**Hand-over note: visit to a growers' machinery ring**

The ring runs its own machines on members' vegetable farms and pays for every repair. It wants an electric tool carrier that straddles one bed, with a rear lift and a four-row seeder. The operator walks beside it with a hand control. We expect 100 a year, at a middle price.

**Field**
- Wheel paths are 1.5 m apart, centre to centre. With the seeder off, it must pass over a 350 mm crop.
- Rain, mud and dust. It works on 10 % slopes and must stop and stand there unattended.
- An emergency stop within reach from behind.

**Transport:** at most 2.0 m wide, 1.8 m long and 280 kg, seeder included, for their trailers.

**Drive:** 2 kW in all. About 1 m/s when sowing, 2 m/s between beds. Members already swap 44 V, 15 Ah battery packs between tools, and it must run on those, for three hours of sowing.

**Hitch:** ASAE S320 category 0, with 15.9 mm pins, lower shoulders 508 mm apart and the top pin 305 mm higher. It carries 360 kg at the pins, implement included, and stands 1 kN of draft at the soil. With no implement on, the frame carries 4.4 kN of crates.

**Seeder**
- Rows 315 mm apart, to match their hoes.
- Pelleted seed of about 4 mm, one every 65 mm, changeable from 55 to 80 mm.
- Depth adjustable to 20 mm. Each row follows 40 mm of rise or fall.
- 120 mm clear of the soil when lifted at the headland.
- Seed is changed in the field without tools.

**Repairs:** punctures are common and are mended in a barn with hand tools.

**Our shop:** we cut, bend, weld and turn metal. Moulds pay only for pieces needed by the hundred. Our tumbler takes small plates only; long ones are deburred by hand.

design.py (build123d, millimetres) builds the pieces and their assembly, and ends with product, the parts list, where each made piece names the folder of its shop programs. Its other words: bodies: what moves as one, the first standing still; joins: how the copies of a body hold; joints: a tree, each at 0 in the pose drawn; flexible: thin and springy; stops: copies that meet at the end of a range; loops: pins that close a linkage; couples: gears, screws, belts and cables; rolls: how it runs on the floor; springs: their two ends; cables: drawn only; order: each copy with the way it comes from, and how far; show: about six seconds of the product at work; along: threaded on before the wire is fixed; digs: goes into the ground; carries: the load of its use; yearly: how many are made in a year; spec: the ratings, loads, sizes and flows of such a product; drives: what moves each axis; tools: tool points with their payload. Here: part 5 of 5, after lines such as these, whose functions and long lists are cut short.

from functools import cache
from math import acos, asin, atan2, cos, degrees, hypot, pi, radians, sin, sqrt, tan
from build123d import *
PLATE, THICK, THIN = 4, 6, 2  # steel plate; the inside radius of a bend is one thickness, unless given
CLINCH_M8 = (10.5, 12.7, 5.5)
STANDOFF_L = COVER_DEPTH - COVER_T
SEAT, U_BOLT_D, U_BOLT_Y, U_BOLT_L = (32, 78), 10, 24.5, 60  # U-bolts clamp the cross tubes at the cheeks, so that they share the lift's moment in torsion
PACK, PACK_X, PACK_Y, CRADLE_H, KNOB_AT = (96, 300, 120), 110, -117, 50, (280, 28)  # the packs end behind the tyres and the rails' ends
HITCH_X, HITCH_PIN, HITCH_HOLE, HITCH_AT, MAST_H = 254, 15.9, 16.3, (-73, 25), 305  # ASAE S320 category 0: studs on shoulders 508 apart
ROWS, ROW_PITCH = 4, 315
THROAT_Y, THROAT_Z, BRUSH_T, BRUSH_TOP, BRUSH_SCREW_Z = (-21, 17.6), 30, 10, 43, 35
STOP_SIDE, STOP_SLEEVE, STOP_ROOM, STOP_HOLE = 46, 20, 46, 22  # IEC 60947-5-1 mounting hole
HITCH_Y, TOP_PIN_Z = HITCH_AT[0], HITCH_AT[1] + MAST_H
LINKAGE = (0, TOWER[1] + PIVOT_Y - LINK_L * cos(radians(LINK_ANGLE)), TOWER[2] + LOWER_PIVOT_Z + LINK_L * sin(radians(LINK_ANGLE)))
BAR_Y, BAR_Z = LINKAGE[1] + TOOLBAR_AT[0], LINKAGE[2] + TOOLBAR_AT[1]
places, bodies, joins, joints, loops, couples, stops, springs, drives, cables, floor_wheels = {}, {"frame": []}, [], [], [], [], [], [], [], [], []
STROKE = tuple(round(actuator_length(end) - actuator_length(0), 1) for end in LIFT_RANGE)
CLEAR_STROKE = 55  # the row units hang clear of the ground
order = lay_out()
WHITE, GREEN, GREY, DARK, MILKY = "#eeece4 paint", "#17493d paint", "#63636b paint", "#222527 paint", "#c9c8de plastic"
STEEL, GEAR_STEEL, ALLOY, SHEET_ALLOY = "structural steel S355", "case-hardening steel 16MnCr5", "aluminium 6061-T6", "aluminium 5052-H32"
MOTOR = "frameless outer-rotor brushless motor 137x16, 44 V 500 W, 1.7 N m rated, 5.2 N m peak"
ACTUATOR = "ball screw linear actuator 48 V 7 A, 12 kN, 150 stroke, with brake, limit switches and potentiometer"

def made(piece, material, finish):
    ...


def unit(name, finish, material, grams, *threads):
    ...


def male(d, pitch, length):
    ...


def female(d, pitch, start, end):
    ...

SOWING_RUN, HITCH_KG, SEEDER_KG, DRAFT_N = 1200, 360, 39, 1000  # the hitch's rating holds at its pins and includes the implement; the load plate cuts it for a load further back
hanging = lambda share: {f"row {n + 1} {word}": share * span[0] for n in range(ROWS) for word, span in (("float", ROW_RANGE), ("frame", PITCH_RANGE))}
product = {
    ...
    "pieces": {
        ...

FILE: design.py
        **made("Controller lid", SHEET_ALLOY, "black paint"),
        **made("Power gasket", "foam", "black rubber"),
        **made("Display gasket", "foam", "black rubber"),
        **made("Pendant gasket", "foam", "black rubber"),
        **made("Driver board", "FR4", "green plastic"),
        **made("Side rail", STEEL, GREY),
        **made("Stop rail", STEEL, GREY),
        **made("Cross tube", STEEL, GREY),
        **made("Tube clamp", STEEL, DARK),
        **made("Cheek", STEEL, WHITE),
        **made("Deck", STEEL, WHITE),
        **made("Deck rib", STEEL, WHITE),
        **made("Tube seat", STEEL, WHITE),
        **made("Roof", STEEL, WHITE),
        **made("Pivot lug", STEEL, WHITE),
        **made("Deck lug", STEEL, WHITE),
        **made("Cradle", STEEL, WHITE),
        **made("Upper link", STEEL, WHITE),
        **made("Lower link", STEEL, WHITE),
        **made("Link lug", STEEL, WHITE),
        **made("Upper pivot tube", STEEL, WHITE),
        **made("Front pivot tube", STEEL, WHITE),
        **made("Rear pivot tube", STEEL, WHITE),
        **made("Upper pivot rod", "steel C45", "zinc steel"),
        **made("Front pivot rod", "steel C45", "zinc steel"),
        **made("Rear pivot rod", "steel C45", "zinc steel"),
        **made("Y face", STEEL, WHITE),
        **made("Y wall", STEEL, WHITE),
        **made("Y brace", STEEL, WHITE),
        **made("Y rib", STEEL, WHITE),
        **made("Left hitch hook", STEEL, WHITE),
        **made("Right hitch hook", STEEL, WHITE),
        **made("Keeper", STEEL, "zinc steel"),
        **made("Top arm", STEEL, WHITE),
        **made("Load plate", SHEET_ALLOY, "aluminium"),
        **made("Toolbar", STEEL, DARK),
        **made("Hitch plate", STEEL, DARK),
        **made("Row bracket", STEEL, GREEN),
        **made("Row clamp", STEEL, GREEN),
        **made("Row link", STEEL, GREEN),
        **made("Row spring", "spring steel", "zinc steel"),
        **made("Row head", STEEL, GREEN),
        **made("Left side plate", SHEET_ALLOY, "aluminium"),
        **made("Right side plate", SHEET_ALLOY, "aluminium"),
        **made("Row shaft", "free-cutting steel 11SMnPb30", "zinc steel"),
        **made("Sprocket", "steel C45", "zinc steel"),
        **made("Chain guard", "ASA", "light grey plastic"),
        **made("Drive wheel half", "PP", "white plastic"),
        **made("Press wheel half", "PP", "white plastic"),
        **made("Press tyre", "rubber EPDM", "dark grey rubber"),
        **made("Press axle", "free-cutting steel 11SMnPb30", "zinc steel"),
        **made("Scraper", STEEL, "zinc steel"),
        **made("Shoe", STEEL, GREEN),
        **made("Shoe holder", STEEL, GREEN),
        **made("Left coverer", STEEL, "zinc steel"),
        **made("Right coverer", STEEL, "zinc steel"),
        **made("Meter", "PA12", "light grey plastic"),
        **made("Meter gear", "PA12", "light grey plastic"),
        **made("Meter pinion", "PA12", "light grey plastic"),
        **made("Roller shaft", "free-cutting steel 11SMnPb30", "zinc steel"),
        **made("Seed roller", "acetal (POM)", "black plastic"),
        **made("Ejector", "stainless spring steel 301", "stainless steel"),
        **made("Hopper", "PP", MILKY),
        **made("Hopper lid", "PP", MILKY),
        **made("Power box", "PA12", "black plastic"),
        **made("Power lid", "PA12", "black plastic"),
        **made("Power board", "FR4", "green plastic"),
        **made("Stalk", STEEL, DARK),
        **made("Stalk foot", STEEL, DARK),
        **made("Stalk tab", STEEL, DARK),
        **made("Holster", STEEL, DARK),
        **made("Display housing", "PA12", "black plastic"),
        **made("Display back", "PA12", "black plastic"),
        **made("Display board", "FR4", "green plastic"),
        **made("Stop housing", "PA12", "grey plastic"),
        **made("Pendant shell", "PA12", "black plastic"),
        **made("Pendant lid", "PA12", "black plastic"),
        "Stator": unit(MOTOR, "copper", "steel", 1150),
        "Magnet ring": unit(MOTOR, "steel", "steel", 360),
        "Tyre": unit("tubeless tyre 4.00-8 with chevron lugs", "#2b2826 rubber", "rubber", 2800),
        "Tyre valve": unit("screw-in tyre valve M6", "brass", "brass", 10, male(6, 1, 6)),
        "Shaft seal": unit("shaft seal DIN 3760 A 20x35x7 NBR", "black rubber", "rubber NBR", 8),
        "O-ring": {"bought": "ORING 178.5x2"},
        "Bearing 6204 inner ring": {"bought": "BEARING 6204"},
        "Bearing 6204 outer ring": {"bought": "BEARING 6204"},
        "Bearing 6906 inner ring": unit("deep groove ball bearing 6906, 30x47x9", "steel", "bearing steel 100Cr6", 17),
        "Bearing 6906 outer ring": unit("deep groove ball bearing 6906, 30x47x9", "steel", "bearing steel 100Cr6", 32),
        "Bearing 6804 inner ring": {"bought": "BEARING 6804"},
        "Bearing 6804 outer ring": {"bought": "BEARING 6804"},
        "Bearing 6000 inner ring": {"bought": "BEARING 6000"},
        "Bearing 6000 outer ring": {"bought": "BEARING 6000"},
        "Key": unit("parallel key DIN 6885 B 6x6x12", "steel", "steel", 3),
        "Output key": unit("parallel key DIN 6885 B 6x6x25", "steel", "steel", 7),
        "Dowel": {"bought": "ISO2338 3x12"},
        "Spring pin": unit("spring pin ISO 8752 3x4", "blackened steel", "spring steel", 0.14),
        "Circlip": {**unit("circlip DIN 471 20x1.2", "blackened steel", "spring steel", 1.3), "flexible": True},
        "Shim": unit("shim ring 20x24x1", "steel", "steel", 1),
        "Output shim": unit("shim ring 30x35x1", "steel", "steel", 2),
        "Axle nut": {"bought": "ISO4032 M16x1.5"},
        "Thrust washer": unit("hardened shim ring 20x26x0.5", "steel", "steel", 0.8),
        "Cable seal": unit("rubber cable sleeve 6x8.5x12", "black rubber", "rubber NBR", 0.5),
        "Motor plug": unit("keyed in-line motor plug and socket, 3 x 50 A and 6 signal pins, IP67", "black plastic", "PA6", 25),
        "Plug clip": unit("self-adhesive clip for 16 mm", "black plastic", "PA6", 3),
        "Controller seal": unit("O-ring 127x2 NBR, laid in its groove", "black rubber", "rubber NBR", 1.6),
        "Guard sleeve": unit("steel spacer sleeve 6.3x8x2", "zinc steel", "steel", 0.3),
        "Box sleeve": unit("steel spacer sleeve 6.3x8x8", "zinc steel", "steel", 1.2),
        "Rail sleeve": unit("steel spacer sleeve 8.4x12x38", "zinc steel", "steel", 17),
        "Cable tie": unit("cable tie 200x4.8, UV-stable", "black plastic", "PA6", 1.2),
        "Stalk cable tie": unit("cable tie 120x4.8, UV-stable", "black plastic", "PA6", 0.7),
        "Clinch nut M6": {"bought": "CLINCH M6"},
        "Clinch nut M8": unit("self-clinching nut M8", "zinc steel", "steel", 3.5, female(8, 1.25, (0, 0, -0.9), (0, 0, CLINCH_M8[2]))),
        "Washer M8": {"bought": "ISO7089 M8"},
        "Grommet": unit("rubber grommet 18x7", "black rubber", "rubber", 2),
        "Standoff": unit("hexagon standoff M6x40 male-female", "zinc steel", "steel", 26, male(6, 1, 12), female(6, 1, (0, 0, STANDOFF_L), (0, 0, STANDOFF_L - 14))),
        "Thermal pad": unit("thermal gap pad 5 mm, 3 W/mK", "grey rubber", "silicone", 35),
        "Gland M12": {"bought": "GLAND M12", "finish": "black plastic"},
        "Gland M16": {"bought": "GLAND M16", "finish": "black plastic"},
        "Blind plug": unit("blind plug M16x1.5", "black plastic", "PA6", 3, male(16, 1.5, 7)),
        "Power socket": unit("M16 panel socket with keyed plug, 2 pins, 60 V 40 A, IP67", "black plastic", "PA6", 32, male(16, 1.5, 8)),
        "Bus socket": unit("M12 panel socket with plug, A-coded, 5 pins, 60 V 4 A", "black plastic", "PA6", 24, male(12, 1.5, 8)),
        "Bus terminator": unit("M12 panel socket with 120 ohm terminator plug", "black plastic", "PA6", 20, male(12, 1.5, 8)),
        "Pendant socket": unit("M12 panel socket with plug, B-coded, 5 pins, 60 V 4 A", "black plastic", "PA6", 24, male(12, 1.5, 8)),  # doesn't mate with the A-coded bus and its 24 V
        "Rail plug": unit("finned square tube plug 38x3", "black plastic", "HDPE", 9),
        "Cross tube plug": unit("finned square tube plug 38x6", "black plastic", "HDPE", 8),
        "Toolbar plug": unit("finned square tube plug 50x3", "black plastic", "HDPE", 14),
        "Battery pack": unit("lithium-ion pack 44 V 15 Ah with BMS protection and thermistor", "black plastic", "ABS", 5500, *(female(8, 1.25, (s * PACK[0] / 2, KNOB_AT[0], KNOB_AT[1] - THIN), (s * (PACK[0] / 2 - 14), KNOB_AT[0], KNOB_AT[1] - THIN)) for s in (-1, 1))),
        "Pack plug": unit("keyed battery plug 60 V 50 A", "black plastic", "PA6", 30),
        "Star knob": unit("star knob screw M8x12", "black plastic", "steel", 25, male(8, 1.25, 12)),
        "Main switch": unit("two-pole rotary battery switch 58 V, 2 x 100 A, with flange gasket", "red plastic", "PA6", 110),
        "Actuator": unit(ACTUATOR, "grey paint", "aluminium", 5800),
        "Actuator rod": unit(ACTUATOR, "stainless steel", "stainless steel", 900),
        "Pivot bush": unit("flanged bush ISO 2795 16x22x16", "bronze", "sintered bronze", 24),
        "Pivot shim": unit("pack of shim rings 16x28, 2 thick", "zinc steel", "steel", 6.4),
        "Shaft bush 14": unit("flanged plain bush ISO 3547 12x14x4", "dark grey plastic", "PA6", 0.5),
        "Shaft bush 16": unit("flanged plain bush ISO 3547 14x16x4", "dark grey plastic", "PA6", 0.6),
        "Actuator pin": unit("grooved clevis pin 12.7x33", "zinc steel", "steel", 42),
        "Hitch pin": unit("clevis pin 15.9x32 with cross hole", "zinc steel", "steel", 58),
        "Top hitch pin": unit("top link pin, category 0, 15.9x77", "zinc steel", "steel", 128),
        "Hitch stud": unit("weld-in draw pin, category 0, 15.9x52", "steel", "steel", 76),
        "Link pin": unit("grooved clevis pin 10x94", "zinc steel", "steel", 64),
        "Row spacer": unit("steel spacer sleeve 5.3x10x84", "zinc steel", "steel", 37),
        "Meter pin": unit("clevis pin 10x97 with cross hole", "zinc steel", "steel", 63),
        "Anchor pin": unit("clevis pin 10x91 with cross hole", "zinc steel", "steel", 59),
        "E-clip 7": {"bought": "DIN6799 7"},
        "E-clip 9": {"bought": "DIN6799 9"},
        "E-clip 12": {"bought": "DIN6799 12"},
        "R-clip 10": {**unit("R-clip 2 mm for a 10 mm pin", "zinc steel", "spring steel", 1.7), "flexible": True},
        "R-clip 12": {**unit("R-clip 2 mm for a 12 mm pin", "zinc steel", "spring steel", 2), "flexible": True},
        "R-clip 16": {**unit("R-clip 2.4 mm for a 16 mm pin", "zinc steel", "spring steel", 4), "flexible": True},
        "Chain": unit("roller chain ISO 606 081, 46 links", "steel", "steel", 165),
        "Slipper": unit("nylon spacer 5.3x12x20", "white plastic", "PA6", 2),
        "Brush": unit("nylon strip brush 20x10 with M4 holder", "black plastic", "PA6", 4, female(4, 0.7, (0, THROAT_Y[0], BRUSH_SCREW_Z), (0, THROAT_Y[0] + BRUSH_T, BRUSH_SCREW_Z))),
        "Felt": unit("self-adhesive felt pad 14x20x3", "grey plastic", "felt", 0.3),
        "Gland nut M12": unit("gland lock nut M12x1.5", "black plastic", "PA6", 2, female(12, 1.5, (0, 0, 0), (0, 0, 5))),
        "Gland nut M16": unit("gland lock nut M16x1.5", "black plastic", "PA6", 2, female(16, 1.5, (0, 0, 0), (0, 0, 5))),
        "Lock nut M5": {"bought": "ISO7040 M5"},
        "Screen": unit("5 inch touch screen 800x480 with cover glass, 3.3 V 1 W", "#aab4c0 plastic", "glass", 110),
        "Joystick": unit("Hall thumb joystick, two axes and push button, 3.3 V", "black plastic", "PA6", 30, male(STOP_HOLE, 1, 12)),
        "Stop button": unit("emergency stop switch 22 mm, latching, two normally closed contacts, 24 V 3 A, sealed to IP67", "#a01818 plastic", "PA6", 45, male(STOP_HOLE, 1, 12)),
        "Panel nut": unit("panel nut M22x1", "black plastic", "PA6", 2, female(STOP_HOLE, 1, (0, 0, 0), (0, 0, 5))),
        "Lock nut M8": {"bought": "ISO7040 M8"},
        "Lock nut M10": {"bought": "ISO7040 M10"},
        "U-bolt": unit("square U-bolt M10, 39 x 60", "zinc steel", "steel", 105, *({**male(10, 1.5, 28), "from": (0, s * U_BOLT_Y, U_BOLT_L), "to": (0, s * U_BOLT_Y, U_BOLT_L - 28)} for s in (-1, 1))),
        "Screw M3x6": {"bought": "ISO4762 M3x6"},
        "Screw M4x12": {"bought": "ISO4762 M4x12"},
        "Screw M4x45": {"bought": "ISO4762 M4x45"},
        "Screw M5x20": {"bought": "ISO4762 M5x20"},
        "Screw M5x55": {"bought": "ISO4762 M5x55"},
        "Screw M5x100": {"bought": "ISO4762 M5x100"},
        "Screw M6x8": {"bought": "ISO4762 M6x8"},
        "Bolt M8x35": {"bought": "ISO4762 M8x35"},
        "Bolt M8x55": {"bought": "ISO4762 M8x55"},
        "Bolt M8x60": {"bought": "ISO4762 M8x60"},
        "Bolt M8x100": {"bought": "ISO4762 M8x100"},
        "Bolt M10x80": {"bought": "ISO4762 M10x80"},
        "Screw M5x12 button": {"bought": "ISO7380 M5x12"},
        "Screw M5x30 button": {"bought": "ISO7380 M5x30"},
        "Screw M6x10 button": {"bought": "ISO7380 M6x10"},
        "Screw M6x12 button": {"bought": "ISO7380 M6x12"},
        "Screw M6x16 button": {"bought": "ISO7380 M6x16"},
        "Screw M3x8 countersunk": {"bought": "ISO10642 M3x8"},
        "Tapping screw 2.9x9.5": {"bought": "TAPPING 2.9x9.5"},
        "Tapping screw 3.5x13": {"bought": "TAPPING 3.5x13"},
    },
    "bodies": bodies,
    "joins": joins,  # screws in tapped holes and clinch nuts, and the axle nuts, get thread-locking compound
    "joints": joints,
    "loops": loops,
    "couples": couples,
    "stops": stops,
    "springs": springs,
    "drives": drives,
    "tools": [{"on": "Y face-1", "at": (0, LINKAGE[1] + HITCH_Y, LINKAGE[2] + HITCH_AT[1]), "payload_kg": HITCH_KG}],
    "rolls": {"along": (0, 1, 0), "wheels": floor_wheels},
    "digs": [f"{piece}-{n + 1}" for piece in ("Shoe", "Left coverer", "Right coverer") for n in range(ROWS)],
    # Rails. 44 V, 67 A at most: each pack has a 40 A fuse, a pole of the main switch and a contactor (80 A at 60 V DC), so the packs meet only behind the contactors.
    #   The power board precharges the link through 15 ohm, and closes a pack on it only when they are within 4 V; on one pack the drives are held to 35 A.
    #   Two 40 A fuses feed 2 x 4 mm2 to the left front and rear controllers (30 A), and to the lift, right front and rear controllers (37 A). The frame carries no current.
    # 12, 5 and 3.3 V: each controller makes them for its gates, Hall sensors (20 mA) and logic, through diodes from the link or, when that is down, from 24 V.
    # 24 V, 0.3 A: the power board's converter, from either pack through diodes and a 1 A fuse; it feeds 3.3 V there and in the display,
    #   and either the coils (160 mA) or, while they are off, the five controllers (200 mA).
    # Wheel motors and their Hall boards: one controller each, by 3 x 1.5 mm2 and six thin cores through the hollow axle. A motor takes 15 A a phase at its
    #   rated torque and 47 A for ten seconds at its peak; the controller draws 15 A at most. They brake through the bridge, which shorts the motor when the link
    #   passes 52 V. There is no parking brake: the machine is parked across the slope with its implement down.
    # Lift actuator (7 A), its limit switches and potentiometer: two legs of the fifth controller's bridge and its sensor inputs. Its brake holds by itself.
    # Stop button: two normally closed contacts. One passes 24 V to the bus cable's fifth core, which feeds the contactors' coils and each controller's break input.
    #   The display reads the other, and has the power board switch the coils off over the bus. The contactors drop, and each bridge brakes its motor
    #   and keeps it shorted for as long as the main switch is on. If the two channels disagree, or the link stays live, the machine doesn't start again.
    # Joystick and screen: the display board, by the pendant's cable and a flat cable. The bus is CAN, ended at the left rear controller and in the display.
    "cables": cables,
    "order": order,
    "carries": [{"on": ["Cross tube-1", "Cross tube-2", "Side rail-1", "Side rail-2", "Side rail-3", "Stop rail-1"], "newtons": 4400}],
    "spec": {"grams": 220000, "volts": 44, "watts": 2000,  # the mass is an estimate: 145 kg for the bare vehicle, with lift and seeder
             "loads": [{"on": "Toolbar-1", "newtons": round((HITCH_KG - SEEDER_KG) * 9.81), "way": (0, 0, -1), "at": (0, BAR_Y, BAR_Z)},
                       {"on": "Toolbar-1", "newtons": DRAFT_N, "way": (0, -1, 0), "at": (0, BAR_Y, 0)}]},
    "show": [
        {"move": {"roll": SOWING_RUN}, "seconds": 2.5, "steady": True},
        {"move": {"lift stroke": CLEAR_STROKE, **hanging(1)}, "seconds": 1},
        {"move": {"lift stroke": STROKE[1]}, "seconds": 0.8},
        {"move": {"roll": 0}, "seconds": 1.5},
        {"move": {"lift stroke": 0, **hanging(0)}, "seconds": 1.4},
    ],
}
